Hand-over after the visit to the packing-line builder.

They want a SCARA robot sorting workstation for the head of each packing line they deliver, 60 a year. Today people sort the parts by hand. Their own fitters install and service the cell.

**Work**
- Two kinds of loose, flat-faced parts, about 25 mm across, up to 10 mm thick and 50 g each.
- Store at least 12 litres and 20 kg of each kind. One person fills it from the floor, no higher than 1,350 mm.
- Sort at least 25 parts a minute into three outlets: one for each kind, one for rejects. Emptying them must not stop the cell.
- Lay out at least 12 samples in order, to be taken away once a shift. The setter also keeps a few test pieces inside.
- The arm carries 5 kg, tool included.

**Place**
- Floor space 1,500 x 1,050 mm, height 2,300 mm, mass 500 kg at most.
- Their bucket conveyor is 250 mm wide, with bucket tops 650 mm above the floor. It passes under one end, close beside the cabinet. The operator stands at the other end.
- The aisles along both long sides are 800 mm wide, and no cover may need more.
- M12 floor anchors; the floor is up to 10 mm out of level.
- Dry hall, wiped down daily with a damp cloth.
- Single-phase 230 V, 16 A; connected load 2,300 W. Shop air at 0.6 MPa.

**Safety**
- Openings to ISO 13857. The guard stays locked until the arm stands still, and must hold the arm in if its control fails.

We build automation cells. We have machining, sheet-metal, welding, printing and assembly shops, and regular suppliers for castings, forgings, mouldings, springs, gears, rubber, electronics, plating and coating.

---

**What the sorting rate asks of the tool**

I allow 0.7 s for a move to a part, 0.8 s for the stroke down and up, 0.8 s to the outlets and 0.7 s to drop and rise. One suction head then needs 3.0 s a part, or 20 a minute, which is too slow. Two heads reach about 27 and leave little for missed picks. Four heads, filled one by one and emptied in pairs, take about 7.9 s, or 30 a minute. The tool therefore gets four guided cylinders with 30 mm stroke and 20 mm cups. The times are estimates.

Heads 1 and 3 stand 99 mm apart, heads 2 and 4 stand 91 mm apart, and the two main outlets 95 mm. Either pair can drop at once, each part 2 mm off centre in a 40 mm bore.

**Outlets that let the guard stay shut**

Boxes inside the guard would stop the cell each time they are emptied. Instead the cell's upper part overhangs the cabinet by 320 mm at the conveyor's end, and three tubes drop the parts through its deck. They end 715 mm above the floor. ISO 13857 asks for 120 mm behind a round opening of 40 mm, and the tubes are exactly 120 mm long.

The hoppers fill the operator's end. Each holds about 16 litres: 309 x 309 x 126 mm is 12.0 litres, and the funnel adds 4.2. Their filling mouths are grids of 40 mm squares in a sloping hood. A 24 V bunker drive, rated for a 25 kg fill, shakes each tray. A 12 mm aluminium plate bonded beneath makes the tray move as one body, and a gate sets the layer from 15 to 45 mm. The trays feed one backlit plate, which two cameras watch.

**Where the arm stands and how far it reaches**

The shoulder stands behind the feeder and between it and the outlets. The feeder plate's far corner is 473 mm away (327 across, 342 forward). A 400 mm arm misses it with the innermost head, which is only 37 mm off the quill's axis. Two links of 275 mm give 550 mm.

Hanging the arm from the roof would free the deck, but would put up to 127 N m into a guard of 2 mm sheet and tube, and the guard could no longer be lifted off without the arm. The arm stands on the deck, with its bolts over two cross beams. The deck is 15 mm steel and weighs about 113 kg (0.96 m² x 15 mm). Aluminium would save two thirds of that and lose two thirds of the stiffness under the arm.

**Torque and force at each axis**

- Shoulder: 5 kg, centred up to 45 mm outside the quill at 0.55 m, is 1.8 kg m²; links and rotor bring it to about 3.4. Stopping from 450°/s in 0.25 s needs 3.4 x 31 = 105 N m. A 400 W motor with a 50:1 strain wave unit gives 127 N m peak. At 450°/s the motor turns at 3,750 of its 6,000 rpm.
- Elbow: about 0.9 x 31 = 28 N m on its own. A 200 W motor and a smaller 50:1 unit give 70 N m. With the arm stretched and both joints turning the same way at full speed, the elbow's motion adds about 1.5 kg m² to what the shoulder has to stop. That takes (3.4 + 1.5) x 7.85 / 127 = 0.30 s, and the elbow needs nearly as long.
- Lift: tool, parts and quill weigh about 55 N. A 200 W motor, a 1:1 belt and a 16 mm lead give 200 N rated and 800 mm/s at 3,000 rpm. The 1.5 N m brake holds 2π x 1.5 / 0.016 = 589 N before losses.
- Roll: half a turn in 0.3 s is 140 rad/s². With 5 kg at a 70 mm radius of gyration that needs 3.4 N m. A 100 W motor through two belt stages of 14 to 36 teeth gives 5.8 N m peak.

The strain wave units' crossed-roller bearings carry the links, so neither joint needs another bearing. Both quill nuts turn in angular-contact bearings.

**A guard to hold the arm**

A hinged front window would be 914 mm wide and would not swing open in an 800 mm aisle. The three windows therefore tilt by 5° and lift out. The cabinet's doors are 383 mm wide.

Each window is 5 mm polycarbonate in a frame of two aluminium bars and two steel stiles. It stands over two 8 mm pins that rise 23 mm from the sill. Two 3,000 N guard locks let it rise by only 2 mm until a blow bends it. With full payload and the shoulder running away at full speed, the arm brings an estimated 110 J and loads a lock with about 2,200 N. The stiles yield first and are then renewed.

On a stop, the drives brake the arm at once. After 0.5 s two contactors cut motor power, the lift brake closes and the air is dumped. The locks open only after 3 s.

**Making sixty a year**

- The cabinet frame is 40 x 40 x 3 stainless tube, sawn, welded and passivated. It can be wiped down bare, and threads can be cut after welding with no coat to mask.
- Panels, skins and hood are laser-cut steel, folded or rolled where needed, and powder-coated. Cut edges that hands meet are broken by brushing.
- Base and links are sand-cast A356 with 1.5° draft or more outside, then bored. From solid, the base would start as a 34 kg block (184 x 270 x 257 mm) and end at under 5 kg.
- The arm's cover is printed in PA12, 2.5 mm thick. Its hanging bosses and sunk seats would need a complex mould for 60 pieces.
- Pulleys, housings and tool plates are turned or milled aluminium.

Motors, reducers, screw and nuts, cylinders, feeder, drives for the trays, cameras, locks and switchgear are bought.

**Leads, tubes and power**

A 28 mm conduit arches from base to outer link with nine lines. A service loop under the cover lets it clear the quill with every motor still plugged in. Tool air and signals run down the hollow quill.

Two 48 V supplies in parallel give 60 A peak, against about 50 A for shoulder and elbow at full torque and speed. On the backplate, the mains leads lie in wiring ducts that they share only with earth wires.

**Building and servicing it**

The frame comes first, then deck, feeders and hoppers. The arm's base goes on, and the outer link, built on the bench but for its cover, is screwed on from below. The welded guard is lowered over everything with 5 mm of play round the deck. The switchgear slides in from the conveyor's end before doors and panels close the cabinet. A 6 mm pin through reamed holes sets the zero of shoulder, elbow and roll.

**Check against the brief**

- Rate: to be tested; estimate 30 a minute.
- Parts and outlets: met by size, with three 40 mm bores. Flow and hold to be tested.
- Storage: met, up to 16 litres or the drives' 25 kg each, whichever comes first.
- Filling height: met, 1,190 mm, or 1,200 with the feet raised.
- Samples: met, 16 pockets. Test pieces hang on a slotted rack.
- Payload 5 kg: met by the torques above; full-speed stop to be tested.
- Floor space: met, 1,331 x 930 mm over handles, screw heads and anchor plates. Height: met, 2,036 mm with the feet raised.
- Mass: estimated at 400 kg; to be weighed.
- Conveyor: met, 320 mm of overhang and at least 61 mm over the buckets.
- Aisles: met, the doors are 383 mm wide for 800 mm, and the windows and the 772 mm rear panel come off flat.
- Own fitters: they service it through doors, windows and screwed covers. How they lift the 400 kg cell into place isn't shown; lifting points have to be worked out.
- Floor: met, M12 holes and 14 mm of levelling.
- Wipe-down: met, with outer surfaces of stainless, aluminium, coated or plated steel, plastic or rubber.
- Supply: met, the motors' rated 900 W and 336 W at 24 V make 1,236 W before losses, against 2,300 W. Short peaks of 50 A at 48 V, with 14 A at 24 V, come to about 12 A before losses. Air is regulated to 0.5 MPa, met.
- ISO 13857: met at the outlets as drawn, with no spare length. Their tolerances must keep the bore to 40 mm at most and the tube to 120 mm at least, since a wider bore asks for 850 mm. Missed at the filling grids, which need 200 mm: the hopper's front wall and an apron over it close the way to the tool, but only the software zones keep the distance. Software is no safeguard here: wall and apron must stop the arm by themselves, and their thickness and fixings have to be worked out. Met at the cabinet fans: their blades turn about 6 mm behind grilles with many slots of 4 mm, which ask for only 2 mm. Fewer slots of 5 and 7 mm would ask for 10 and 20 mm.
- Locked until standstill: to be tested. The locks wait a fixed 3 s, and nothing safety-rated watches for standstill. The delay must outlast the arm's longest coast by a clear margin; that coast is to be measured with full payload and the drives' braking off.
- Holding the arm: missed on paper, and to be tested by impact on the first cell. If both joints run away the same way, the energy is ½ x (3.4 + 2 x 1.5 + 0.9) x 7.85² = 225 J, twice what the windows are sized for. That is at 450°/s; without control the motors may run up to 6,000 rpm, or 720°/s, and bring up to 225 x (720 / 450)² = 576 J. A window pin that takes 2,200 N at 12 mm above the sill sees 525 MPa and may bend. Windows, pins and locks, and the fixed wall at the operator's end, must be sized anew for that and the motors' push, which may make the windows heavier.

These weak spots stay open, each until the work named with it is done; only the lift's shortened travel needs none:
- The bare arm can reach the guard, and only software zones, not safety-rated, keep it and the tool within bounds. The windows and the fixed wall, sized anew as above, must take the blow.
- Shoulder and elbow have no brakes and can coast once power is cut. The locks' delay must be set by the measured coast before release.
- The lift brake holds only the screw nut. With power off, the 55 N on the quill can still turn the unbraked roll axis with 55 x 0.016 / 2π = 0.14 N m, and so sink. Whether friction holds it is to be tested. The roll motor must get a spring-applied brake as well, and room for it under the cover has to be found.
- With the tool on, the deck leaves about 112 mm of the 180 mm lift. A pick from the feeder takes 58 mm.
- The cameras hang 40 mm to one side of the feeder's middle, and their slots recover 20. Their feet are 9 mm apart, so the two can close in by only 9 mm between them. From 827 mm above the plate, a 25 mm lens on a sensor 7.2 mm wide sees 7.2 x 827 / 25 = 238 mm, and so reaches only 119 - 20 = 99 of the 107 mm to the plate's edge. Wider brackets, not in the model yet, must recover all 40 mm; then the field of view must be proved.
- Exchanging the whole backplate means moving the conveyor. The buyer has to be asked whether his fitters can do that.

The model that follows doesn't yet contain the three safety changes I call for above: to the wall and apron at the filling grids, to the guard that must hold the arm, and to the roll motor's brake. Each of them protects your operators or fitters, so all three hold up its release.

design.py (build123d, millimetres) builds the pieces and their assembly, and ends with product, the parts list, where each made piece names the folder of its shop programs. Its other words: bodies: what moves as one, the first standing still; joins: how the copies of a body hold; joints: a tree, each at 0 in the pose drawn; stops: copies that meet at the end of a range; couples: gears, screws, belts and cables; cables: drawn only; order: each copy with the way it comes from, and how far; show: about six seconds of the product at work; yearly: how many are made in a year; spec: the ratings, loads, sizes and flows of such a product; drives: what moves each axis; tools: tool points with their payload. Part 1 of 7:

FILE: design.py
"""SCARA sorting workstation: cabinet, deck, guard, two hoppers, vision feeder and a four-axis arm with a four-head tool."""

import math
from functools import cache
from itertools import cycle

from build123d import *


# ---------------------------------------------------------------- fasteners
PITCH = {3: 0.5, 4: 0.7, 5: 0.8, 6: 1, 8: 1.25, 10: 1.5, 12: 1.75, 16: 2}
CLEAR = {3: 3.4, 4: 4.5, 5: 5.5, 6: 6.6, 8: 9, 16: 17.5}
CAP_HEAD = {3: 5.5, 4: 7, 5: 8.5, 6: 10, 8: 13}
COUNTERBORE = {3: 6.5, 4: 8, 5: 10, 6: 11}
HEAD_SINK = {4: 4.5, 5: 6, 6: 7}
THREAD = {4: 10, 5: 12}  # depth of a blind thread
KEY = {3: 2.5, 4: 3, 5: 4, 6: 5, 8: 6}
NUT = {4: (7, 3.2, 5), 5: (8, 4.7, 6.2), 16: (24, 14.8, 19.1)}  # across flats, height, height with a nylon insert
RIVET_NUT = {4: (6, 10), 6: (9, 14)}  # hole, length
CLINCH = {4: (5.4, 7.9, 2), 6: (8.7, 11, 4)}  # hole, body, its height
SUNK_HEAD = 2.24  # diameters, ISO 10642
LEAD_IN = 0.5
EDGE_BREAK = 0.3  # on the cut edges of sheet that a hand meets
FIT = 0.04  # play of a pilot, taken off the shaft

# ---------------------------------------------------------------- cabinet
CAB_X, CAB_Y = 430, 420  # half length, half depth
CAB_Z0, CAB_Z1 = 90, 760
TUBE, TUBE_WALL, TUBE_R = 40, 3, 5
POST_X, POST_Y = CAB_X - TUBE / 2, CAB_Y - TUBE / 2
BAY_X, BAY_Y = CAB_X - TUBE, CAB_Y - TUBE  # half the room between two posts
SPACER_L, SPACER_W, SPACER_H, SPACER_X = 32, 30, 10, 140
BAY_Z0, BAY_Z1 = CAB_Z0 + TUBE, CAB_Z1 - SPACER_H - TUBE
BAY_Z = (BAY_Z0 + BAY_Z1) / 2
GUARD_PLAY = 5  # round the deck and its beams, for the welded guard to go down over them
BEAM_Y = POST_Y - 2 - GUARD_PLAY
CROSS_BEAM_X = (-690, -POST_X, -250, POST_X)
DECK_SCREW_Y = (-330, 0, 330)
FLOOR_T = 1.5
FOOT_X, FOOT_Y = 380, 370
ANCHOR, ANCHOR_T, ANCHOR_HOLES, ANCHOR_HOLE = 190, 10, 156, 14  # for M12 floor anchors
FOOT_COLUMN, FOOT_COLUMN_H, FOOT_THREAD = 70, 56, 32
LOCK_PLATE, LOCK_PLATE_T, LOCK_NOTCH_W, LOCK_NOTCH_D = 92, 12, 22, 18
CORNER_PLATE, CORNER_PLATE_T = 100, 8
SPINDLE, SPINDLE_L, SPINDLE_WASHER_T, BUSH_D, BUSH_WALL = 16, 160, 3, 20, 1.5
PANEL_T, PANEL_GAP = 2, 4
PANEL_SCREWS = [(u, v) for u in (-364, 0, 364) for v in (-270, 270)]
STRIP_L, STRIP_W, STRIP_T = 748, 30, 4
FAN, FAN_T, FAN_HOLES = 120, 25, 105
FANS = [(-312, 166), (-312, -134)]  # on the panel, seen from outside
GRILLE_R, GRILLE_SLOT, GRILLE_PITCH, GRILLE_WEB, LOUVRE_W = 58, 4, 7, 5, 5  # ISO 13857 asks 2 behind a slot of 4, and the fans' blades are 6 away
INLETS, INLET_D = [(286, -191), (286, -225)], 20  # for the packing line's network and interlock cables
# On the hoppers' side: mains and air outlet in front of the backplate, compressed air outside and behind it
ISOLATOR_AT, CORD_AT, LOUVRES = (-310, 190), (-322, 80), [(-200, 30 + 12 * k) for k in range(16)]
AIR_UNIT_AT, AIR_UNIT_SCREWS, AIR_GROMMET_AT = (220, 180), 84, (310, 180)
DOOR_T, DOOR_D, DOOR_GAP, DOOR_SEAM = 1.5, 20, 5, 4
DOOR_W, DOOR_H = BAY_X - DOOR_GAP - DOOR_SEAM / 2, BAY_Z1 - BAY_Z0 - 2 * DOOR_GAP
PIVOT_IN, PIVOT_D = 10, 8
PIVOT_X, PIVOT_Y = BAY_X - DOOR_GAP - PIVOT_IN, CAB_Y - PIVOT_IN
DOOR_SWING = 119
LATCH_L, LATCH_W, LATCH_H, LATCH_IN, LATCH_Z, LATCH_CAM_Z, LATCH_SCREWS = 124, 28, 12, 26, -10, 12, 92
MULLION, MULLION_X, LATCH_PLAY = 12, -7, 1  # the bar that the latch's tongue grips
TONGUE_Z, TONGUE_T, TONGUE_L, DOOR_CATCH_X = -DOOR_D - MULLION - 2 * LATCH_PLAY, 3, 42, 90
KEEPER_D, KEEPER_SLOT, KEEPER_SLOT_L = 48, 8.5, 48  # the right door's deep rim, which the tongue passes
BACKPLATE_W, BACKPLATE_H, BACKPLATE_T, BACKPLATE_SCREW_Z, BACKPLATE_Y = 836, 510, 2, 220, -100  # the breakers stand 240 behind the doors
UPRIGHT_W, UPRIGHT_T = 30, 8
UPRIGHT_X = BAY_X + UPRIGHT_W / 2
DIN_L, DIN_W, DIN_H, DIN_X, DIN_Z, DIN_SCREW_X = 720, 35, 7.5, 25, (112, -112), range(-344, 345, 172)  # EN 60715 rail
# name: rail, middle of each copy along the rail, width, height, depth; 230 V is at the right end of both rails
DEVICES = {"Brake chopper": (0, [-325], 60, 100, 110), "Network switch": (0, [-272], 30, 115, 70), "Cell controller": (0, [-188], 130, 90, 85),
           "Safety relay": (0, [-96], 45, 99, 114), "Contactor": (0, [-42, 16], 55, 85, 95), "Logic supply": (0, [84], 65, 125, 127),
           "Drive supply": (0, [180, 298], 110, 125, 150), "Vision computer": (1, [-258], 200, 130, 70), "Motor breaker": (1, [-118], 72, 85, 70),
           "Safe fuse row": (1, [-60], 36, 90, 75), "Fuse row": (1, [-2], 72, 90, 75), "Terminal block": (1, [130], 120, 50, 60),
           "Mains filter": (1, [232], 50, 100, 70), "Main breaker": (1, [300], 36, 85, 70)}
EARTH_AT, EARTH_BAR, EARTH_SCREWS, EARTH_WAYS, EARTH_PITCH = (125, -165), 10, 140, 10, 12.5
DUCT_W, DUCT_H, DUCT_T, FINGER_W, FINGER_PITCH, DUCT_SCREW_IN = 40, 60, 1.5, 5, 25, 20  # wiring ducts
LONG_DUCT, UPRIGHT_DUCT, SHORT_DUCT, MAINS_DUCT = 690, 490, 390, 290
DUCT_Z, UPRIGHT_DUCT_X, SIDE_DUCT_Y, REAR_DUCT_X = (225, 0, -225), -360, 105, -25
TIE_SLOT_Z, FLOOR_TIE_Y, PANEL_TIE_Y, PANEL_TIE_Z = 4, (-230, -300), 205, (380, 500)

# ---------------------------------------------------------------- deck and guard
DECK_T = 15
DECK_Z = CAB_Z1 + TUBE + DECK_T
GUARD_X0, GUARD_X1, GUARD_Z0, GUARD_Z1, GUARD_R = -750, 270, 770, 1790, 50
GUARD_X = (GUARD_X0 + GUARD_X1) / 2
SKIN = 2
INSIDE_Y = CAB_Y - SKIN
HOOD_X, HOOD_Z0, HOOD_TOP, HOOD_SLOPE, HOOD_STEP_X = 555, 698, 1190, 15, 440
HOOD_EAVE = HOOD_TOP - (HOOD_X - GUARD_X1) * math.tan(math.radians(HOOD_SLOPE))
HOOD_PLAY, HOOD_STRIP_L, HOOD_STRIP_AT, HOOD_SCREWS = 1.5, 240, 150, 200  # the strips lie under the hood's top and behind its end
MESH, MESH_WEB, MESH_ROWS, MESH_COLUMNS = 40, 6, 5, 6  # grid in each filling mouth: ISO 13857 asks 200 behind a square of 40, and only the software zones keep the tool that far away: missed until wall and apron can stop the arm
DECK_X0, DECK_X1, DECK_Y = GUARD_X0 + SKIN + GUARD_PLAY, HOOD_X - SKIN - GUARD_PLAY, INSIDE_Y - GUARD_PLAY
GUARD_POST, GUARD_WALL, GUARD_POST_R = 50, 2, 4
SILL_W, SILL_T, SILL_SCREW_IN, SILL_SCREWS = 35, 12, 31.5, (-300, 0, 300)
WINDOW_Z0, WINDOW_H = DECK_Z + SILL_T, 910
WINDOW_Z1 = WINDOW_Z0 + WINDOW_H
LONG_WINDOW, END_WINDOW = GUARD_X1 - GUARD_X0 - 106, 2 * CAB_Y - 106
PANE_T, BAR_H, BAR_T, BAR_SLOT, BAR_BED, WINDOW_PLAY = 5, 30, 10, 20, 0.5, 2
BAR_FLANGE_W, BAR_FLANGE_T, HOLD_IN, HOLD_Y = 26, 4, 80, 17  # pins and locks hold the bars' flanges this far from the window's sides and from the outside
SILL_PIN, SILL_PIN_L, SILL_PIN_HOLE, WINDOW_TILT = 8, 35, 9.5, 5
STILE_T, STILE_D, STILE_END_D, STILE_END_L, STILE_PLAY = 6, 28, 20, 84, 1  # stands edge-on beside the post
STILE_IN, STILE_L = STILE_PLAY + STILE_T, WINDOW_H - WINDOW_PLAY
STILE_FOOT_L, STILE_FOOT_Y, STILE_NECK_L, STILE_FOOT_SCREWS, STILE_LUG_L = 44, (BAR_T + BAR_FLANGE_W) / 2, 7, (14, 34), 28
LOCK_L, LOCK_W, LOCK_H, LOCK_Y, LOCK_SCREWS, SHELF_T = 130, 32, 30, 43, 80, 6
ACTUATOR_L, ACTUATOR_W, ACTUATOR_H, ACTUATOR_SCREWS, ACTUATOR_PIN, ACTUATOR_PIN_L = 40, 13, 12, 26, 8, 18
HANDLE_L, HANDLE_OUT, HANDLE_BAR, HANDLE_IN, HANDLE_Z = 320, 26, 10, 20, STILE_L / 2  # HANDLE_IN: from the window's side to the screws
HANDLE_FOOT, HANDLE_FOOT_T, HANDLE_ASIDE = 24, 4, 11  # the bar stands beside its screws
CATCH_L, CATCH_W, CATCH_H, CATCH_SCREWS, CATCH_Z = 46, 16, 14, 30, (58, STILE_L - 58)
CATCH_IN = STILE_END_D + CATCH_W / 2
MID_POST, MID_POST_T, MID_POST_Y, WALL_RAIL_H, WALL_RAIL_Z = 40, 6, 32, 20, (1198, 1381, 1727)
WALL_HOLE_Y, WALL_HOLE_D = 330, 23  # cable way
WALL_Y0, WALL_Y1 = MID_POST_Y + MID_POST / 2, INSIDE_Y - GUARD_POST
WALL_DEPTH, WALL_CLIP_Z = 36, (1425, 1560, 1695)
COVER_PLAY, COVER_STRIP_W, COVER_SCREW_IN, COVER_SCREW_Z = 6, 20, 14, (10, 60, 110)  # the lower wall plate comes off for the wiring
SIGHT_Y, SIGHT_Z, SIGHT_W, SIGHT_H, SIGHT_R, SIGHT_RIM, SIGHT_FRAME_T = -178, 1465, 336, 502, 22, 20, 4
SIGHT_SCREW_OUT = 13
SIGHT_SCREWS = [(u * (SIGHT_W / 2 + SIGHT_SCREW_OUT), v) for u in (-1, 1) for v in (-210, -70, 70, 210)] + [(u, v * (SIGHT_H / 2 + SIGHT_SCREW_OUT)) for u in (-110, 0, 110) for v in (-1, 1)]
DESK_Y, DESK_Z, DESK_W, DESK_H, DESK_T = 190, 1550, 260, 310, 3  # operator panel
CONSOLE_RIM, CONSOLE_H = 12, 22  # makes room for the buttons' contact blocks
DESK_SCREWS = [(u * (DESK_W / 2 - 8), v * (DESK_H / 2 - 8)) for u in (-1, 1) for v in (-1, 1)]
SCREEN_W, SCREEN_H, SCREEN_V, BUTTON_V, BUTTON_PITCH, BUTTON_D = 192, 138, 55, -85, 70, 22.5
SCREEN_SCREWS = [(u * (SCREEN_W / 2 + 7), v * (SCREEN_H / 2 + 7)) for u in (-1, 1) for v in (-1, 1)]
TOWER_AT, TOWER_D, TOWER_LENS, TOWER_BODY, TOWER_SCREWS, TOWER_HOLE = (150, 348), 50, 47, 95, 54, 12

# ---------------------------------------------------------------- feeding and vision
HOPPER, HOPPER_T, HOPPER_X0, HOPPER_Y, HOPPER_TOP, HOPPER_WAIST = 312, 1.5, 235, -45, 1178, 978
HOPPER_X = HOPPER_X0 + HOPPER / 2
HOPPER_DROP, HOPPER_SEAM = 74, 255  # its top follows the hood; the back is welded on at the seam
OUTLET, OUTLET_Z = 150, 902
CHEEK_T, CHEEK_H, CHEEK_FOOT, CHEEK_BOLTS, CHEEK_BOLT_Z = 3, 240, 32, 160, 1025
HOPPER_PITCH = HOPPER + CHEEK_T
PARTITION_X, PARTITION_W = 233, 94
APRON_H, APRON_LAP = 18, 2
TRAY_LIP, TRAY_W, TRAY_LIP_H, TRAY_TURN = -420, 140, 28, 11
BACKING_T, BACKING_X0, BACKING_IN = 12, -395, 4  # a plate bonded under the tray, so that it moves as one body
TRAY_SCREWS, TRAY_THREAD = [(x, v * 30) for x in (-240, -100, 40) for v in (-1, 1)], 14
TRAY_BACK, TRAY_BACK_W, TRAY_H = 102, 230, 52  # the outlet hangs down between the walls
GATE_X, GATE_H, GATE_EAR, GATE_BOLT_Z, GATE_OPENINGS, GATE_OPEN = -182, 56, 26, 62, (15, 45), 35
VIBRATOR_L, VIBRATOR_W, VIBRATOR_H, VIBRATOR_X, VIBRATOR_FLANGE_W, VIBRATOR_FLANGE_T, VIBRATOR_SCREWS = 340, 90, 28, -100, 124, 6, (300, 108)
VIBRATOR_PIT_L, VIBRATOR_PIT_W, VIBRATOR_PIT_X, VIBRATOR_DEPTH = 220, 76, -145, 80  # its magnet and counterweight hang through the deck
FEEDER_AT, FEEDER_L, FEEDER_W, FEEDER_RIM, FEEDER_DEPTH = (-100, HOPPER_Y), 230, 310, 25, 120
FEEDER_SCREWS = [(u * 90, v * (FEEDER_W / 2 + 9)) for u in (-1, 1) for v in (-1, 1)]
NEST_AT, NEST_L, NEST_W, NEST_T, NEST_RIM, NEST_DEPTH, NEST_R = (-372, -160), 230, 270, 20, 10, 9, 12
NEST_POCKET, NEST_POCKET_DEPTH, NEST_PITCH, INSERT_T, INSERT_PLAY = 30, 5, 48, 8, 0.5
NEST_KEY, NEST_NOTCH, NEST_NOTCH_L, NEST_NOTCH_R, NEST_NOTCH_Z = 20, 30, 40, 10, 5
NEST_SCREWS = [(u * (NEST_L / 2 - 32), v * (NEST_W / 2 - 32)) for u in (-1, 1) for v in (-1, 1)]
# Drop chutes through the overhang, to the packing line's buckets or to boxes: one for each hopper's parts, and one for rejects
CHUTES = [(-520, y) for y in (-20, -115, 42)]
CHUTE_BORE, CHUTE_WALL, CHUTE_L, CHUTE_PLAY = 40, 2, 120, 0.2  # ISO 13857 asks 120 behind a round opening of 40
AIR_JET_AT, EXHAUST_AT = (-232, -238), (-730, -235)
COLUMN_AT, COLUMN = (-140, -293), 20
CAMERA_BEAM_W, CAMERA_BEAM_H, CAMERA_BEAM_L, CAMERA_BEAM_SCREWS = 20, 40, 440, (60, 420)
CAMERA_BEAM_Z = GUARD_Z1 - SKIN - CAMERA_BEAM_H
CAMERA, CAMERA_L, CAMERA_Y, CAMERA_Z, CAMERA_ADJUST = 29, 60, (-105, 17), 1667, 20
BRACKET_T, BRACKET_W, BRACKET_FOOT, BRACKET_SCREWS, CAMERA_SCREW_Z = 3, 76, 74, (34, 44), (18, 38)
SENSOR_CLAMP_Z, SENSOR_CLAMP_H = 1018, 30
LIGHT_POST_AT, LIGHT_POST_D, LIGHT_POST_H, LIGHT_L = (60, -232), 20, 104, 200
CHECK_CAMERA_AT = (-38, -248)
FIXTURE_AT, FIXTURE_H, FIXTURE_LEAN, FIXTURE_ARM_W, FIXTURE_ARM_T = (205, -356), 250, 11, 16, 12
FIXTURE_W, FIXTURE_PLATE_H, FIXTURE_T, FIXTURE_SLOT_PITCH, FIXTURE_SCREWS = 130, 80, 8, 36, 50
FIXTURE_CAP_L, FIXTURE_LIP_L, LEDGE_T = 120, 65, 4
FIXTURE_FOOT_L, FIXTURE_FOOT_H, FIXTURE_THREAD, COLUMN_THREAD = 48, 18, 7.5, 15
DECK_GROMMETS, GROMMET_HOLE = [(-305, 355), (260, WALL_HOLE_Y), (120, HOPPER_Y)], 32

# ---------------------------------------------------------------- arm
J1_AT, LINK_1, LINK_2 = (-320, 150), 275, 275
FACING, J1, J2, J4 = -90, -63, 86, 22
J1_RANGE, J2_RANGE, J4_RANGE, STROKE, STROKE_UP = 136, 148, 360, 180, 35
DRAFT = 1.5
RISER, RISER_L, PEDESTAL_T = 40, 184, 16
BASE_Z = DECK_Z + RISER + PEDESTAL_T
BASE_W, BASE_FRONT, BASE_REAR, BASE_H, BASE_NOSE_R, BASE_TAIL_R, BASE_EDGE_R = 140, -70, 200, 257, 36, 16, 10
BASE_WALL, BASE_FLOOR, BASE_ROOF, STOCK = 6, 8, 11, 2
FOOT_W, FOOT_L, FOOT_T, FOOT_MID, FOOT_BOLTS, DOWEL, DOWEL_SEAT = 184, 190, 14, 55, 160, 6, 10
FOOT_HOLES = [(u * FOOT_BOLTS / 2, FOOT_MID + v * FOOT_BOLTS / 2) for u in (-1, 1) for v in (-1, 1)]
FOOT_DOWELS, DOWEL_SLOT = [(u * FOOT_BOLTS / 2, FOOT_MID + 20) for u in (-1, 1)], 2  # one in a hole, one in a slot
HATCH_Y, HATCH_Z, HATCH_W, HATCH_H, HATCH_LAP, HATCH_T = 48, 138, 136, 192, 12, 2
HATCH_SCREWS = [(u * (HATCH_W / 2 + 5), v * (HATCH_H / 2 - 16)) for u in (-1, 1) for v in (-1, 1)]
PORT_Z, PORT_W, PORT_H, PORT_R, PORT_DEPTH, PORT_LAP = 128, 80, 170, 10, 12, 13  # rear plate
PORT_SCREWS = [(u * (PORT_W / 2 + 6), v * (PORT_H / 2 - 10)) for u in (-1, 1) for v in (-1, 1)]
POWER_SOCKET, LOGIC_SOCKET, NETWORK_SOCKET, PORT_AIR = (-20, -68), (2, -48), (24, -72), (-26, -34)
POWER_THREAD, SOCKET_D, POWER_OUT = 20, 16, 14
CELL_AT, CELL_W, CELL_L, CELL_H, CELL_SCREWS, CELL_LEAD = (0, 35), 44, 62, 24, 74, 8  # the encoders' backup cell
BUMPER_Z, BUMPER_H, BUMPER_T = 30, 135, 2.5
SINK_Y, SINK_T, SINK_W, SINK_H, SINK_SCREW_Z = 162, 10, 124, 184, (-72, 0, 72)
SINK_X = BASE_WALL - BASE_W / 2 + SINK_W / 2
CHANNEL_W, CHANNEL_H, CHANNEL_DEPTH = 18, 212, 1.5  # in the base's side, for the heads of the heat sink's screws
RIB_V, RIB_W, RIB_H, PAD_L, PAD_T = 19, 20, 4, 50, 1.25  # a rib and a soft pad under each drive's bridge
BOARD_T, BOARD_POST = 1.6, 5
DRIVE_W, DRIVE_H, DRIVE_AT = 58, 88, [(u * 30, v * 45) for u in (-1, 1) for v in (-1, 1)]
DRIVE_HOLES = [(u * (DRIVE_W / 2 - 4), v * (DRIVE_H / 2 - 4)) for u in (-1, 1) for v in (-1, 1)]
DRIVE_PLUGS = {"supply": (-20.2, -5), "bus": (-10, -39.5), "motor": (0, 37.3), "encoder": (10, -39.5)}
CONTROL_PLUGS = {"logic": (-2, -1), "network": (22, -1), "brake": (-28, 1), "tool": (22, 1)}  # place along the lower or upper edge
BUS_PLUGS, CELL_PLUG = [(-38, 8 * k - 6) for k in range(4)], (-25, 0)
CONTROL_W, CONTROL_H, CONTROL_V = 96, 100, 20
CONTROL_HOLES = [(u * (CONTROL_W / 2 - 5), v * (CONTROL_H / 2 - 5)) for u in (-1, 1) for v in (-1, 1)]
CONDUIT_D, CONDUIT_THREAD, CONDUIT_BASE_Y, CONDUIT_COVER_X, CONDUIT_CROWN, FITTING_H = 28, 32, 134, -36, 1517, 26
CONDUIT_HOLE = CONDUIT_THREAD + 0.5
# Stop pins: sleeve, height, thread, its length; they act 3 degrees beyond the joints' ranges
J1_BUFFER, J1_BUFFERS, BUFFER_BOSS = (26, 40, 16, 24), [(u * 40, 155) for u in (-1, 1)], 32
J2_BUFFER, J2_BUFFER_X = (20, 14, 12, 10), 142
# Mastering: at these angles a pin ISO 2338 6 x 100 goes through a reamed hole in each of the joint's two links
J1_MASTER, J2_MASTER, J4_MASTER, MASTER_SEAT = -120, 135, 0, 7
J1_PIN, J2_PIN, J4_PIN = (80, -35), (-55, 0), (-58, 0)  # in the inner link from the shoulder and from the elbow, and in the tool plate
COLLAR_D, COLLAR_H, COLLAR_PILOT, COLLAR_SINK, REDUCER_SINK = 124, 12, 84, 6, 2
# Servo motors by watts: flange, pilot, bolt circle, screw, shaft, shaft length, length behind the flange
MOTORS = {400: (60, 50, 70, 5, 14, 30, 86), 200: (60, 50, 70, 5, 14, 30, 68), 100: (40, 30, 46, 4, 8, 25, 70)}
MOTOR_FLANGE_T, ENCODER_L, MOTOR_THREAD = 6, 18, 9.5
O_RING, O_RING_GROOVE, O_RING_WIDTH = 1.5, 1.15, 2.1
# Strain wave units by size: case, its height, its bolt circle, output, its bolt circle, its screw, flexspline, O-ring, wave generator's hub from and to
REDUCERS = {25: (107, 34, 96, 80, 62, 6, 64, 80, 2.5, 13), 20: (93, 28, 82, 70, 54, 5, 52, 58, -4, 7)}
REDUCER_OUT, RATIO = 10, 50
LINK_Z, LINK_H, LINK_R1, LINK_R2, LINK_WALL, LINK_GAP = 1152, 45, 63, 55, 6, 3
SHOULDER_SEAT, SHOULDER_CUP, ELBOW_SEAT, ELBOW_CUP, LINK_POCKETS, CORE_HOLE = 30, 57, 12, 49.5, [(68, 138), (145, 215)], 24
TAIL_X, TAIL_R, NOSE_R, SEAM_Z, TRAY_DRAFT, TRAY_EDGE_R, TRAY_WALL, TRAY_FLOOR = -16, 72, 58, 50, 4, 22, 5, 10
BOSS_D, BOSS_ROOT, BOSS_H, BOSS_BORE, RING_SINK = 48, 62, 18, 40, 5
COVER_T, COVER_LEAN, COVER_EDGE_R, COVER_GAP, COVER_STEP_Z, COVER_STEP = 2.5, 8, 20, 1.2, 104, 1
CROWN_REAR, CROWN_TOP, SLOPE_FROM, SLOPE = (-100, 148), (10, 169), (80, 161), 18
COVER_DIAGONAL = 45  # the cover lies across its own frame
CONDUIT_SEAT, CONDUIT_BOSS, NECK_Z, NECK_D = 167, 46, 102, 54
CONDUIT_BOSS_H, LAMP_BOSS_H, NECK_H, SEAT_WALL = 12, 6, 15, 5  # inside the cover, a wall round each sunk seat joins it to the crown
CAP_D, CAP_H, CAP_SPIGOT, CAP_BORE = 48, 14, 44, 38
REAR_POSTS, REAR_POST_H, FRONT_POSTS, FRONT_POST_H = [(-48, -31), (-48, 31)], 120, [(228, -35), (228, 35)], 70
USER_AT, USER_L, USER_W, USER_T, LAMP_X, LAMP_D = 82, 150, 50, 2, 35, 30  # USER_AT: down the slope to the panel's middle
USER_SCREWS = [(u * (USER_L / 2 - 8), v * (USER_W / 2 - 7)) for u in (-1, 1) for v in (-1, 1)]
BRAKE_BUTTON, USER_AIR, USER_SOCKET = (28, 0), (50, 11), (50, -11)
BELT_PITCH, BELT_W, BELT_T, BIG_TEETH, SMALL_TEETH, PITCH_LINE = 5, 9, 1.7, 36, 14, 0.57  # HTD 5M
GROOVE_R, GROOVE_DEPTH, GROOVE_FLANK, GROOVE_TIP_R = 1.6, 2.2, 6, 0.45  # HTD 5M
BIG_R, SMALL_R = (round(n * BELT_PITCH / 2 / math.pi - PITCH_LINE, 2) for n in (BIG_TEETH, SMALL_TEETH))
TEETH_W, RIM_T, BIG_RIM, SMALL_RIM, PULLEY_BORE, PULLEY_RECESS, PULLEY_WEB, PULLEY_BOLTS = 10.5, 1.5, 61, 25, 18, 36, 7, 26
PINION_HUB, PINION_L, PINION_SCREW_Z = 18, 18.5, 14.8
LIFT_X, ROLL_X, IDLER_X = 87.5, 144.8, 199.5  # for belts of 555, 240 and 280
LIFT_POST_H, ROLL_POST_H, MOTOR_PLATE_T, PLATE_SLOT = 55, 30, 6, 3
LIFT_POSTS = [(u * 20, v * 39) for u in (-1, 1) for v in (-1, 1)]
ROLL_POSTS = [(u * 13, v * 37) for u in (-1, 1) for v in (-1, 1)]
LIFT_TEETH_Z, FIRST_STAGE_Z, SECOND_STAGE_Z = 50, 16.5, 27.5
LIFT_HUB_D, LIFT_HUB_H, SQUARE, SQUARE_H, SQUARE_L, SQUARE_LEAD, LIFT_BORE_L = 30, 15, 12, 17, 10, 2.5, 21.5
FLAT_L, CLIP_D, CLIP_W = 7, 7, 1  # groove for DIN 6799
BRAKE_D, BRAKE_H, BRAKE_EAR_T, BRAKE_POST_H, BRAKE_POSTS = 58, 18, 5, 35, [(0, v * 38) for v in (-1, 1)]
BRAKE_PLUG_L, BRAKE_PLUG_W, BRAKE_PLUG_T, BRAKE_PLUG_Z = 24, 12, 8, 92  # on the lift motor's side
IDLER_FLANGE, IDLER_FLANGE_T, IDLER_H, BEARING_D, BEARING_W, IDLER_SHAFT, IDLER_FOOT_T = 56, 4, 30, 22, 7, 8, 4  # bearings 608
BEARING_PLAY = 0.02  # the upper end of H7, with room for retaining compound
QUILL_D, QUILL_BORE, QUILL_Z0, QUILL_Z1, LEAD, QUILL_THREAD = 16, 9, -100, 264, 16, 12
NUT_D, RING_D, RING_FLANGE, RING_FLANGE_T, RING_BOLTS = 34, 48, 64, 6, 56  # size 16 rotary nuts
SPLINE_Z0, SPLINE_Z1, SCREW_NUT_Z0, SCREW_NUT_Z1 = -14, 26, 62, 106
HOUSING_D, HOUSING_H, HOUSING_DECK, HOUSING_BOLTS, HOUSING_ANGLES, HOUSING_MOUTH, HOUSING_PRONG = 85, 62, 7, 74.5, (-105, -55, 55, 105), 62, 20
STOP_D, STOP_H, STOP_SCREW_X, STOP_SEAT, STOP_SLIT = 35, 10, 12.7, 4, 1.5
UPPER_STOP_Z, LOWER_STOP_Z = SCREW_NUT_Z1 + STROKE - STROKE_UP + 1, SPLINE_Z0 - STROKE_UP - 1 - STOP_H

# ---------------------------------------------------------------- tool (heights from the outer link's underside)
HUB_L, HUB_W, HUB_H, HUB_SET_SCREW_Z = 40, 32, 45, 10
HUB_SLIT, HUB_SLIT_Z, HUB_CLAMP_SCREWS = 3, 15, [(13.5, 25), (13.5, 38)]
HUB_Z = LOWER_STOP_Z - HUB_H
HUB_SCREWS = [(u * 14, v * 10) for u in (-1, 1) for v in (-1, 1)]
TOP_X0, TOP_X1, TOP_W, TOP_T = -65, 58, 44, 12
NEEDLE_HOLE = 7  # lets a screwdriver down between hub and ejector to each speed controller under the plate
TOP_Z = HUB_Z - TOP_T
HOSE_Z, HOSE_D = TOP_Z - 17, 18
CARRIER_X0, CARRIER_X1, CARRIER_Y, CARRIER_T, CARRIER_Z0, CARRIER_EAR, CARRIER_SCREW_X = -45, 132, 14, 8, -205, -100, (-35, 45)
HEADS = [(-27, -138, 0), (27, -138, 6), (72, -100, 6), (118, -100, 0)]  # place, top of the cylinder, how far it is out
HEADS_MIDDLE = (HEADS[0][0] + HEADS[-1][0]) / 2
HEAD_STROKE, CYLINDER_W, CYLINDER_D, CYLINDER_H, TABLE_T = 30, 20, 24, 70, 8
CYLINDER_SCREW_Z, TABLE_SCREW_Z, PORT_Y = (-12, -58), (-64, -75), (-6, -18)
PICK_T, PICK_TOP, NOZZLE_L, HOLDER_L, CUP_L, STEM_L = 16, -58, 86, 80, 26, 70
EJECTOR_X, EJECTOR_SCREWS, VALVES_AT, VALVE_SCREWS = 41, 20, (45, -172), 74
CYLINDER_TUBE = 3  # outside diameter, for push-in fittings of that size
PAYLOAD = 5  # the tool and the parts that it holds


# ================================================================ features
X, Y, Z = Vector(1, 0, 0), Vector(0, 1, 0), Vector(0, 0, 1)
CUT = Mode.SUBTRACT
ORIGIN = [(0, 0)]


def ring(diameter, count, start=0):
    """Points on a bolt circle."""
    return polar(diameter, [start + 360 * k / count for k in range(count)])


def polar(diameter, angles):
    return [(diameter / 2 * math.cos(math.radians(a)), diameter / 2 * math.sin(math.radians(a))) for a in angles]


def corners(length, width):
    return [(u * length / 2, v * width / 2) for u in (-1, 1) for v in (-1, 1)]


def moved(points, x, y=0):
    return [(u + x, v + y) for u, v in points]


def placed(place, points):
    """Points of a placed piece, seen from above."""
    return [tuple((place * Pos(u, v)).position)[:2] for u, v in points]


def pad(length, width, z0, z1, points=ORIGIN, r=0, plane=Plane.XY, mode=Mode.ADD, taper=0):
    """Rectangles round the points, extruded from z0 to z1."""
    with BuildSketch(plane.offset(z0)) as outline:
        with Locations(*points):
            RectangleRounded(length, width, r) if r else Rectangle(length, width)
    extrude(outline.sketch, abs(z1 - z0), dir=plane.z_dir * math.copysign(1, z1 - z0), mode=mode, taper=taper)


def block(x0, x1, y0, y1, z0, z1, r=0, mode=Mode.ADD):
    pad(x1 - x0, y1 - y0, z0, z1, [((x0 + x1) / 2, (y0 + y1) / 2)], r, mode=mode)


def boss(diameter, z0, z1, points=ORIGIN, plane=Plane.XY, mode=Mode.ADD):
    with BuildSketch(plane.offset(z0)) as outline:
        with Locations(*points):
            Circle(diameter / 2)
    extrude(outline.sketch, abs(z1 - z0), dir=plane.z_dir * math.copysign(1, z1 - z0), mode=mode)


def bore(diameter, z0, z1, points=ORIGIN, plane=Plane.XY):
    boss(diameter, z0, z1, points, plane, CUT)


def seat(diameter, z0, z1, points=ORIGIN):
    """Bores from z0 to z1 with a lead-in at z0."""
    r, into = diameter / 2, math.copysign(LEAD_IN, z1 - z0)
    for u, v in points:
        turned([(0, z0), (r + LEAD_IN, z0), (r, z0 + into), (r, z1), (0, z1)], CUT, Plane((u, v, 0)))


def pin_seat(z, points):
    """Blind reamed holes for the mastering pin, down from z."""
    seat(DOWEL, z, z - MASTER_SEAT, points)
    bore(DOWEL - 0.2, z, z - MASTER_SEAT - 1, points)


def tap(size, z0, z1, points=ORIGIN, plane=Plane.XY):
    """Blind threads from z0 to z1, with the core drilled three pitches further."""
    bore(size, z0, z1, points, plane)
    bore(size - PITCH[size], z1, z1 + math.copysign(3 * PITCH[size], z1 - z0), points, plane)


def countersink(size, z0, z1, points, plane=Plane.XY):
    """Clearance holes from z0 to z1 with a seat for ISO 10642 at z0."""
    mouth = SUNK_HEAD * size
    for u, v in points:
        turned([(0, 0), (mouth / 2, 0), (CLEAR[size] / 2, (mouth - CLEAR[size]) / 2), (CLEAR[size] / 2, abs(z1 - z0)), (0, abs(z1 - z0))], CUT,
               Plane(plane.from_local_coords((u, v, z0)), z_dir=plane.z_dir * math.copysign(1, z1 - z0)))


def slots(length, width, z0, z1, points, angle=0, plane=Plane.XY):
    with BuildSketch(plane.offset(z0)) as outline:
        with Locations(*points):
            SlotCenterToCenter(length, width, angle)
    extrude(outline.sketch, z1 - z0, dir=plane.z_dir, mode=CUT)


def hexagon(across, z0, z1, mode=Mode.ADD):
    with BuildSketch(Plane.XY.offset(z0)) as outline:
        RegularPolygon(across / 2, 6, major_radius=False)
    extrude(outline.sketch, z1 - z0, mode=mode)


def outline(points, plane=Plane.XY):
    """A closed sketch; a point's third number rounds that corner."""
    with BuildSketch(plane) as sketch:
        Polygon(*[p[:2] for p in points], align=None)
        for x, y, r in (p for p in points if len(p) > 2):
            fillet(sketch.vertices().sort_by_distance((x, y, 0))[0], r)
    return sketch.sketch


def prism(points, z0, z1, plane=Plane.XY, mode=Mode.ADD):
    extrude(outline(points, plane.offset(z0)), z1 - z0, dir=plane.z_dir, mode=mode)


def turned(profile, mode=Mode.ADD, plane=Plane.XY):
    """A profile of (radius, height), revolved about the plane's normal."""
    revolve(outline(profile, Plane(plane.origin, plane.x_dir, -plane.y_dir)), Axis(plane.origin, plane.z_dir), mode=mode)


def flange(start, end, height, t, radius=None, angle=90):
    """Folds a sheet of thickness t up along its edge from start to end (metal on the left); height is taken over the outside."""
    radius, along = radius or t, Vector(*end) - Vector(*start)
    out = along.normalized().cross(Z)
    leg, a = height - radius - t, math.radians(angle)
    on = lambda r, b, run=0: (r * math.sin(b) + run * math.cos(b), radius + t - r * math.cos(b) + run * math.sin(b))
    with BuildSketch(Plane(Vector(*start), out, out.cross(Z))) as section:
        with BuildLine():
            ThreePointArc(on(radius + t, 0), on(radius + t, a / 2), on(radius + t, a))
            Polyline(on(radius + t, a), on(radius + t, a, leg), on(radius, a, leg), on(radius, a))
            ThreePointArc(on(radius, a), on(radius, a / 2), on(radius, 0))
            Line(on(radius, 0), on(radius + t, 0))
        make_face()
    extrude(section.sketch, along.length, dir=along.normalized())


def break_edges(edges, size):
    """Round holes take screws, studs and grommets, and stay square; so does all of a blank, whose size is 0."""
    if size:
        chamfer([edge for edge in edges if not edge.is_closed], size)


def flat_edges(sheet):
    """The edges round both faces of a flat sheet."""
    return sheet.faces().filter_by(Plane.XY).edges()


def folded_edges(sheet, t, bends):
    """The edges round both sides of a sheet of thickness t that has so many bends along y."""
    folds = sheet.faces().filter_by(GeomType.CYLINDER).sort_by(SortBy.AREA)[-2 * bends:].edges().filter_by(Axis.Y)
    return [edge for edge in sheet.edges() if not math.isclose(edge.length, t, rel_tol=0.01) and edge not in folds]


def tube(length, width=TUBE, height=TUBE, wall=TUBE_WALL, r=TUBE_R):
    """Box section along x, centred."""
    pad(width, height, -length / 2, length / 2, r=r, plane=Plane.YZ)
    pad(width - 2 * wall, height - 2 * wall, -length / 2, length / 2, r=r - wall, plane=Plane.YZ, mode=CUT)


def egg(x0, r0, x1, r1, z):
    """Two circles on the x axis and their tangents, at height z."""
    s = (r0 - r1) / (x1 - x0)
    c = math.sqrt(1 - s * s)
    with BuildSketch(Plane.XY.offset(z)) as sketch:
        with BuildLine():
            tail = ThreePointArc((x0 + r0 * s, r0 * c), (x0 - r0, 0), (x0 + r0 * s, -r0 * c))
            nose = ThreePointArc((x1 + r1 * s, -r1 * c), (x1 + r1, 0), (x1 + r1 * s, r1 * c))
            Line(tail @ 1, nose @ 0)
            Line(nose @ 1, tail @ 0)
        make_face()
    return sketch.sketch


def cone(d0, d1, z0, z1, x=0, mode=Mode.ADD):
    turned([(0, z0), (d0 / 2, z0), (d1 / 2, z1), (0, z1)], mode, Plane((x, 0, 0)))


def lean(height, angle=DRAFT):
    return height * math.tan(math.radians(angle))


# ================================================================ standard parts
@cache
def make_cap_screw(d, length):
    with BuildPart() as screw:
        r = CAP_HEAD[d] / 2
        turned([(0, -length), (d / 2 - 0.4, -length), (d / 2, 0.4 - length), (d / 2, 0), (r, 0), (r, 0.9 * d), (r - 0.1 * d, d), (0, d)])
        hexagon(KEY[d], 0.45 * d, d, CUT)
    return screw.part


@cache
def make_button_screw(d, length):
    with BuildPart() as screw:
        r = 0.95 * d if d < 6 else 5.25
        turned([(0, -length), (d / 2 - 0.4, -length), (d / 2, 0.4 - length), (d / 2, 0), (r, 0), (r, 0.08 * d), (0.8 * r, 0.3 * d), (0.45 * r, 0.55 * d), (0, 0.55 * d)])
        hexagon(0.6 * d, 0.15 * d, d, CUT)
    return screw.part


@cache
def make_sunk_screw(d, length):
    with BuildPart() as screw:
        turned([(0, -length), (d / 2 - 0.4, -length), (d / 2, 0.4 - length), (d / 2, -0.62 * d), (1.12 * d, 0), (0, 0)])
        hexagon(0.6 * d, -0.44 * d, 0, CUT)
    return screw.part


@cache
def make_set_screw(d, length):
    with BuildPart() as screw:
        turned([(0, -length), (0.38 * d, -length), (d / 2, 0.12 * d - length), (d / 2, 0), (0, 0)])
        hexagon(d / 2, -0.4 * length, 0, CUT)
    return screw.part


@cache
def make_tapping_screw(length):
    with BuildPart() as screw:
        turned([(0, -length), (0.3, -length), (1.45, 2.3 - length), (1.45, 0), (2.75, 0), (2.75, 1.4), (1.8, 2.4), (0, 2.4)])
        pad(3, 0.7, 1.1, 2.4, mode=CUT)
        pad(0.7, 3, 1.1, 2.4, mode=CUT)
    return screw.part


@cache
def make_nut(d):
    with BuildPart() as nut:
        hexagon(NUT[d][0], 0, NUT[d][1])
        bore(d, 0, NUT[d][1])
    return nut.part


@cache
def make_lock_nut(d):
    size, height, top = NUT[d]
    with BuildPart() as nut:
        hexagon(size, 0, height)
        cone(size - 0.5, size - 1.5, height, top)
        bore(d, 0, top)
    return nut.part


@cache
def make_clinch_nut(d):
    hole, body, height = CLINCH[d]
    with BuildPart() as nut:
        boss(body, 0, height)
        boss(hole, 0, -0.9)
        bore(d, -0.9, height)
    return nut.part


@cache
def make_rivet_nut(d):
    """Flush with the wall at z = 0."""
    hole, length = RIVET_NUT[d]
    with BuildPart() as nut:  # its thin head and the bulge behind the wall are left out
        boss(hole, 0, -length)
        bore(d, 0, -length)
    return nut.part


@cache
def make_weld_stud():
    """ISO 13918 PT M5 x 10."""
    with BuildPart() as stud:
        turned([(0, 0), (3.25, 0), (3.25, 1), (2.5, 1), (2.5, 9.5), (2, 10), (0, 10)])
    return stud.part


@cache
def make_pin(d, z0, z1):
    with BuildPart() as pin:
        turned([(0, z0), (d / 2 - 0.5, z0), (d / 2, z0 + 0.5), (d / 2, z1 - 0.5), (d / 2 - 0.5, z1), (0, z1)])
    return pin.part


@cache
def make_stud(d, length):
    with BuildPart() as stud:
        turned([(0, 0), (d / 2, 0), (d / 2, length - 0.5), (d / 2 - 0.5, length), (0, length)])
    return stud.part


@cache
def make_ring(inside, outside, height):
    with BuildPart() as washer:
        boss(outside, 0, height)
        bore(inside, 0, height)
    return washer.part


@cache
def make_o_ring(inside, cord):
    with BuildPart() as seal:
        Torus((inside + cord) / 2, cord / 2)
    return seal.part


@cache
def make_e_clip():
    with BuildPart() as clip:
        boss(14, 0, 0.9)
        bore(7, 0, 0.9)
        prism([(0, -2.9), (2, -2.9), (7, -4), (7, 4), (2, 2.9), (0, 2.9)], 0, 0.9, mode=CUT)
    return clip.part


def post_threads(d, height):
    """Stud and socket of a male-female hexagon post."""
    return min(2 * d, 8), min(3 * d, height - 0.5)


@cache
def make_hex_post(d, height):
    stud, socket = post_threads(d, height)
    with BuildPart() as post:
        hexagon(CAP_HEAD[d], 0, height)
        boss(d, 0, -stud)
        bore(d, height, height - socket)
    return post.part


@cache
def make_grommet(hole, wall):
    with BuildPart() as grommet:
        r = hole / 2
        turned([(r - 2.5, 1.5), (r + 2, 1.5), (r + 2, 0), (r, 0), (r, -wall), (r + 1, -wall), (r - 1, -wall - 2), (r - 2.5, -wall - 2)])
    return grommet.part


@cache
def make_cord_grip(hole, wall, cord):
    """A strain-relief bushing: two barbed legs snap behind the wall, and its wedge clamps the cord's sheath."""
    with BuildPart() as grip:
        r, inside = hole / 2 - 0.05, cord / 2 + 0.05
        turned([(inside, 2), (r + 1.5, 2), (r + 2, 0), (r, 0), (r, -wall - 0.2), (r + 0.55, -wall - 0.2), (r - 1, -14), (r - 2, -14), (r - 1.2, 0.8), (r - 2.6, 0.8), (r - 3, -14),
            (inside, -14)])
        pad(hole + 2, 4, 0, -14, mode=CUT)
    return grip.part


# ================================================================ cabinet frame (tubes lie along x)
UPRIGHT_HOLES = [(v * BACKPLATE_SCREW_Z, 0) for v in (-1, 1)]
PIVOT_HOLES = [(u * PIVOT_X, POST_Y - PIVOT_Y) for u in (-1, 1)]
DOOR_CATCH_HOLES = [(u * DOOR_CATCH_X + v * CATCH_SCREWS / 2, CATCH_W / 2) for u in (-1, 1) for v in (-1, 1)]
STRIP_HOLES = [(u, BAY_Z1 - BAY_Z - v - STRIP_W / 2) for u, v in PANEL_SCREWS if v > 0]


def duct_holes(length):
    return [(u * (length / 2 - DUCT_SCREW_IN), 0) for u in (-1, 0, 1)]


SIDE_RAIL_HOLES, REAR_RAIL_HOLES = moved(duct_holes(SHORT_DUCT), SIDE_DUCT_Y), moved(duct_holes(UPRIGHT_DUCT), REAR_DUCT_X)  # all rails are tapped alike


@cache
def make_frame_post():
    with BuildPart() as post:
        tube(CAB_Z1 - CAB_Z0)
    return post.part


@cache
def make_backplate_upright():
    with BuildPart() as bar:
        pad(BAY_Z1 - BAY_Z0, UPRIGHT_W, -UPRIGHT_T, 0)
        bore(6, -UPRIGHT_T, 0, UPRIGHT_HOLES)
    return bar.part


@cache
def make_door_rail():
    with BuildPart() as rail:
        tube(2 * BAY_X)
        bore(RIVET_NUT[6][0], 0, TUBE, PIVOT_HOLES)
        bore(RIVET_NUT[4][0], 0, TUBE, DOOR_CATCH_HOLES)
    return rail.part


@cache
def make_mullion():
    with BuildPart() as bar:
        pad(BAY_Z1 - BAY_Z0, MULLION, -MULLION / 2, MULLION / 2)
    return bar.part


@cache
def make_rear_rail():
    with BuildPart() as rail:
        tube(2 * BAY_X)
        bore(4, 0, TUBE, REAR_RAIL_HOLES, Plane.XZ)
    return rail.part


@cache
def make_side_rail():
    with BuildPart() as rail:
        tube(2 * BAY_Y)
        bore(4, 0, TUBE, SIDE_RAIL_HOLES, Plane.XZ)
    return rail.part


@cache
def make_deck_beam():
    with BuildPart() as beam:
        tube(CAB_X - DECK_X0)
    return beam.part


@cache
def make_cross_beam():
    with BuildPart() as beam:
        tube(2 * BEAM_Y - TUBE)
        bore(RIVET_NUT[6][0], 0, TUBE, [(y, 0) for y in DECK_SCREW_Y])
    return beam.part


@cache
def make_frame_spacer():
    with BuildPart() as spacer:
        pad(SPACER_L, SPACER_W, 0, SPACER_H)
    return spacer.part


@cache
def make_panel_strip():
    with BuildPart() as strip:
        pad(STRIP_L, STRIP_W, 0, STRIP_T)
        bore(4, 0, STRIP_T, STRIP_HOLES)
    return strip.part


@cache
def make_cabinet_floor():
    with BuildPart() as floor:
        pad(2 * BAY_X + 30, 2 * BAY_Y + 30, 0, FLOOR_T)
        pad(TUBE + 4, TUBE + 4, 0, FLOOR_T, corners(2 * POST_X, 2 * POST_Y), 3, mode=CUT)
        pad(MULLION + 4, 2 * MULLION + 4, 0, FLOOR_T, [(MULLION_X, DOOR_D + LATCH_PLAY - CAB_Y)], 2, mode=CUT)
        pad(UPRIGHT_W + 4, UPRIGHT_T + 4, 0, FLOOR_T, [(u * UPRIGHT_X, BACKPLATE_Y + UPRIGHT_T / 2) for u in (-1, 1)], 2, mode=CUT)
        bore(CLEAR[SPINDLE], 0, FLOOR_T, corners(2 * FOOT_X, 2 * FOOT_Y))
    return floor.part

# ================================================================ levelling feet
# The spindle stands fast in the anchor plate, jammed by the column. The frame slides on it and rests on the lock plate, which a hook spanner
# turns: 2 a turn, from 4 down to 10 up. The nut in the cabinet then draws frame and lock plate together.
@cache
def make_corner_plate():
    with BuildPart() as plate:
        pad(CORNER_PLATE, CORNER_PLATE, 0, CORNER_PLATE_T, r=5)
        bore(CLEAR[SPINDLE], 0, CORNER_PLATE_T)
    return plate.part


@cache
def make_spindle_bush():
    """Carries the nut's pull from the cabinet's floor down to the corner plate."""
    with BuildPart() as bush:
        boss(BUSH_D, 0, TUBE)
        bore(BUSH_D - 2 * BUSH_WALL, 0, TUBE)
    return bush.part


@cache
def make_lock_plate():
    with BuildPart() as plate:
        pad(LOCK_PLATE, LOCK_PLATE, 0, LOCK_PLATE_T, r=5)
        pad(2 * LOCK_NOTCH_D, LOCK_NOTCH_W, 0, LOCK_PLATE_T, polar(LOCK_PLATE, (0, 180)), 4, mode=CUT)
        pad(LOCK_NOTCH_W, 2 * LOCK_NOTCH_D, 0, LOCK_PLATE_T, polar(LOCK_PLATE, (90, 270)), 4, mode=CUT)
        bore(SPINDLE, 0, LOCK_PLATE_T)
    return plate.part


def slotted(size, mouth, groove, depth, core, r):
    """A square extrusion's section with a T-slot in each face."""
    half, lip = size / 2, size / 11
    with BuildSketch() as section:
        RectangleRounded(size, size, r)
        slot = outline([(half + 1, -mouth / 2), (half + 1, mouth / 2), (half - lip, mouth / 2), (half - lip, groove / 2), (half - 1.7 * lip, groove / 2), (half - depth, mouth / 2 - 0.5),
                        (half - depth, 0.5 - mouth / 2), (half - 1.7 * lip, -groove / 2), (half - lip, -groove / 2), (half - lip, -mouth / 2)])
        with PolarLocations(0, 4):
            add(slot, mode=CUT)
        Circle(core / 2, mode=CUT)
    return section.sketch


def foot_section():
    return slotted(FOOT_COLUMN, 22, 36, 19, SPINDLE - PITCH[SPINDLE], 5)


@cache
def make_foot_column():
    with BuildPart() as column:
        extrude(foot_section(), FOOT_COLUMN_H)
        step, r = FOOT_COLUMN_H - FOOT_THREAD, CLEAR[SPINDLE] / 2
        turned([(0, 0), (r, 0), (r, step), (SPINDLE / 2, step + 0.45), (SPINDLE / 2, FOOT_COLUMN_H), (0, FOOT_COLUMN_H)], CUT)
    return column.part


@cache
def make_anchor_plate():
    with BuildPart() as plate:
        pad(ANCHOR, ANCHOR, 0, ANCHOR_T, r=8)
        bore(ANCHOR_HOLE, 0, ANCHOR_T, corners(ANCHOR_HOLES, ANCHOR_HOLES))
        bore(SPINDLE, 0, ANCHOR_T)
    return plate.part


# ================================================================ cabinet panels (z points out of the cabinet) and doors
def panel(bay):
    pad(2 * (bay - PANEL_GAP), BAY_Z1 - BAY_Z0 - 2 * PANEL_GAP, 0, PANEL_T, r=2)
    bore(CLEAR[4], 0, PANEL_T, PANEL_SCREWS)


def grille():
    """A ring in four arcs round rows of slots, parted by a cross."""
    inner = GRILLE_R - GRILLE_SLOT - GRILLE_WEB
    with BuildSketch() as sketch:
        Circle(GRILLE_R)
        Circle(GRILLE_R - GRILLE_SLOT, mode=CUT)
        Rectangle(GRILLE_WEB, 2 * GRILLE_R + 2, mode=CUT)
        Rectangle(2 * GRILLE_R + 2, GRILLE_WEB, mode=CUT)
        for row in range(7):
            v = (GRILLE_WEB + GRILLE_SLOT) / 2 + row * GRILLE_PITCH
            run = math.sqrt(inner ** 2 - v ** 2) - GRILLE_WEB / 2
            with Locations(*corners(GRILLE_WEB + run, 2 * v)):
                SlotOverall(run, GRILLE_SLOT)
    return sketch.sketch


FAN_STUDS = [p for fan in FANS for p in moved(corners(FAN_HOLES, FAN_HOLES), *fan)]
AIR_UNIT_HOLES = moved([(u * AIR_UNIT_SCREWS / 2, 0) for u in (-1, 1)], *AIR_UNIT_AT)


@cache
def make_fan_panel(edge_break=EDGE_BREAK):
    with BuildPart() as sheet:
        panel(BAY_Y)
        for u, v in FANS:
            extrude(Pos(u, v) * grille(), PANEL_T, mode=CUT)
        bore(4, 0, PANEL_T, FAN_STUDS)
        bore(INLET_D, 0, PANEL_T, INLETS)
        break_edges(flat_edges(sheet), edge_break)
    return sheet.part


@cache
def make_side_panel(edge_break=EDGE_BREAK):
    with BuildPart() as sheet:
        panel(BAY_Y)
        slots(120, LOUVRE_W, 0, PANEL_T, LOUVRES)
        bore(INLET_D, 0, PANEL_T, [CORD_AT, AIR_GROMMET_AT])
        bore(CLINCH[4][0], 0, PANEL_T, AIR_UNIT_HOLES)
        bore(BUTTON_D, 0, PANEL_T, [ISOLATOR_AT])
        break_edges(flat_edges(sheet), edge_break)
    return sheet.part


@cache
def make_rear_panel(edge_break=EDGE_BREAK):
    with BuildPart() as sheet:
        panel(BAY_X)
        break_edges(flat_edges(sheet), edge_break)
    return sheet.part


@cache
def make_fan():
    with BuildPart() as fan:
        pad(FAN, FAN, 0, FAN_T, r=6)
        bore(FAN - 4, 0, FAN_T)
        bore(CLEAR[4], 0, FAN_T, corners(FAN_HOLES, FAN_HOLES))
        boss(42, 2, FAN_T)
        pad(FAN - 2, 5, FAN_T - 3, FAN_T)
        pad(5, FAN - 2, FAN_T - 3, FAN_T)
        for k in range(7):
            blade = Plane.XY.rotated((0, 0, 360 * k / 7)) * Pos(0, 0, 11) * Rot(22, 0, 0)
            prism([(18, -7), (53, -17), (53, 17), (18, 7)], -0.6, 0.6, Plane(blade))
    return fan.part


def door(inner_rim=DOOR_D):
    """A shallow tray: face on z = 0, rims toward +z, pivots at +x."""
    x, y, fold = DOOR_W / 2, DOOR_H / 2, 2 * DOOR_T
    pad(DOOR_W - 2 * fold, DOOR_H - 2 * fold, 0, DOOR_T)
    rim = [(fold - x, fold - y), (x - fold, fold - y), (x - fold, y - fold), (fold - x, y - fold)]
    for a, b, depth in zip(rim, rim[1:] + rim[:1], (DOOR_D, DOOR_D, DOOR_D, inner_rim)):
        step = (Vector(*b) - Vector(*a)).normalized() * DOOR_T
        flange(tuple(Vector(*a) + step)[:2], tuple(Vector(*b) - step)[:2], depth, DOOR_T)
    bore(PIVOT_D + 0.3, -y, y, [(x - PIVOT_IN, PIVOT_IN)], Plane.XZ)


@cache
def make_left_door():
    with BuildPart() as sheet:
        door()
        x = LATCH_IN - DOOR_SEAM / 2 - DOOR_W / 2
        pad(LATCH_W - 8, LATCH_SCREWS - 18, 0, DOOR_T, [(x, LATCH_Z)], 2, mode=CUT)
        bore(CLEAR[4], 0, DOOR_T, [(x, LATCH_Z + v * LATCH_SCREWS / 2) for v in (-1, 1)])
    return sheet.part


@cache
def make_right_door():
    """The latch's tongue goes behind the mullion and on through the slot in this door's rim, and so locks both doors."""
    with BuildPart() as sheet:
        door(KEEPER_D)
        slot = (12 - KEEPER_SLOT_L / 2 - LATCH_Z - LATCH_CAM_Z, KEEPER_SLOT / 2 - TONGUE_Z - 1.5)
        pad(KEEPER_SLOT_L, KEEPER_SLOT, -DOOR_W, 0, [slot], 1, Plane.YZ, CUT)
    return sheet.part


@cache
def make_pivot_screw():
    """Shoulder screw, ISO 7379."""
    with BuildPart() as screw:
        shoulder = DOOR_T + DOOR_GAP + 0.5
        turned([(0, -shoulder - 9), (3, -shoulder - 9), (3, -shoulder), (PIVOT_D / 2, -shoulder), (PIVOT_D / 2, 0), (6.5, 0), (6.5, 5.5), (0, 5.5)])
        hexagon(4, 2.5, 5.5, CUT)
    return screw.part


@cache
def make_latch():
    with BuildPart() as latch:
        pad(LATCH_W, LATCH_L, 0, LATCH_H, r=LATCH_W / 2 - 0.5)
        chamfer(latch.edges().group_by(Axis.Z)[-1], 3)
        pad(LATCH_W - 11, LATCH_L - 20, LATCH_H - 1, LATCH_H, r=7, mode=CUT)
        pad(LATCH_W - 8.6, LATCH_SCREWS - 18.6, 0, -DOOR_D + 2, r=2)
        bore(12.1, LATCH_H, -DOOR_D, [(0, LATCH_CAM_Z)])
        block(-1, 9, LATCH_CAM_Z - 1, LATCH_CAM_Z + 9, -DOOR_D, 5 - DOOR_D, mode=CUT)  # ends the quarter turn
        bore(4, 0, 8, [(0, v * LATCH_SCREWS / 2) for v in (-1, 1)])
    return latch.part


@cache
def make_latch_barrel():
    with BuildPart() as barrel:
        turned([(0, LATCH_H + 1), (7.5, LATCH_H + 1), (7.5, LATCH_H - 0.9), (6, LATCH_H - 0.9), (6, 1.9 - DOOR_D), (7.5, 1.9 - DOOR_D), (7.5, TONGUE_Z), (0, TONGUE_Z)])
        block(0, 8.5, -1, 1, 1.9 - DOOR_D, 4.8 - DOOR_D)
        pad(8, 8, TONGUE_Z, TONGUE_Z - TONGUE_T + 0.2)
        pad(1.5, 8, LATCH_H - 3, LATCH_H + 1, mode=CUT)
        bore(5, TONGUE_Z - TONGUE_T, TONGUE_Z + 8)
    return barrel.part


@cache
def make_latch_tongue():
    with BuildPart() as tongue:
        block(-9, TONGUE_L, -9, 9, TONGUE_Z - TONGUE_T, TONGUE_Z, 6)
        pad(8.1, 8.1, TONGUE_Z - TONGUE_T, TONGUE_Z, mode=CUT)
    return tongue.part


@cache
def make_catch():
    """The magnet's face looks along -y."""
    with BuildPart() as catch:
        pad(CATCH_L, CATCH_W, 0, CATCH_H, r=2)
        bore(CLEAR[4], 0, CATCH_H, [(u * CATCH_SCREWS / 2, 0) for u in (-1, 1)])
    return catch.part


# ================================================================ switchgear
BACKPLATE_SCREWS = corners(2 * UPRIGHT_X, 2 * BACKPLATE_SCREW_Z)
DIN_SCREWS = [(DIN_X + x, z) for z in DIN_Z for x in DIN_SCREW_X]
# Places on the backplate by length. Mains and earth have the lowest duct and the right part of the middle one to themselves.
PLATE_DUCTS = {LONG_DUCT: [Pos(DIN_X, z) for z in DUCT_Z[::2]], SHORT_DUCT: [Pos(DIN_X - (LONG_DUCT - SHORT_DUCT) / 2, DUCT_Z[1])],
               MAINS_DUCT: [Pos(DIN_X + (LONG_DUCT - MAINS_DUCT) / 2, DUCT_Z[1])], UPRIGHT_DUCT: [Pos(UPRIGHT_DUCT_X, 0) * Rot(0, 0, 90)]}
DUCT_SCREWS = [p for length, ducts in PLATE_DUCTS.items() for duct in ducts for p in placed(duct, duct_holes(length))]
EARTH_HOLES = [(u * EARTH_SCREWS / 2, 0) for u in (-1, 1)]
EARTH_TERMINALS = [(EARTH_PITCH * (k - (EARTH_WAYS - 1) / 2), 0) for k in range(EARTH_WAYS)]
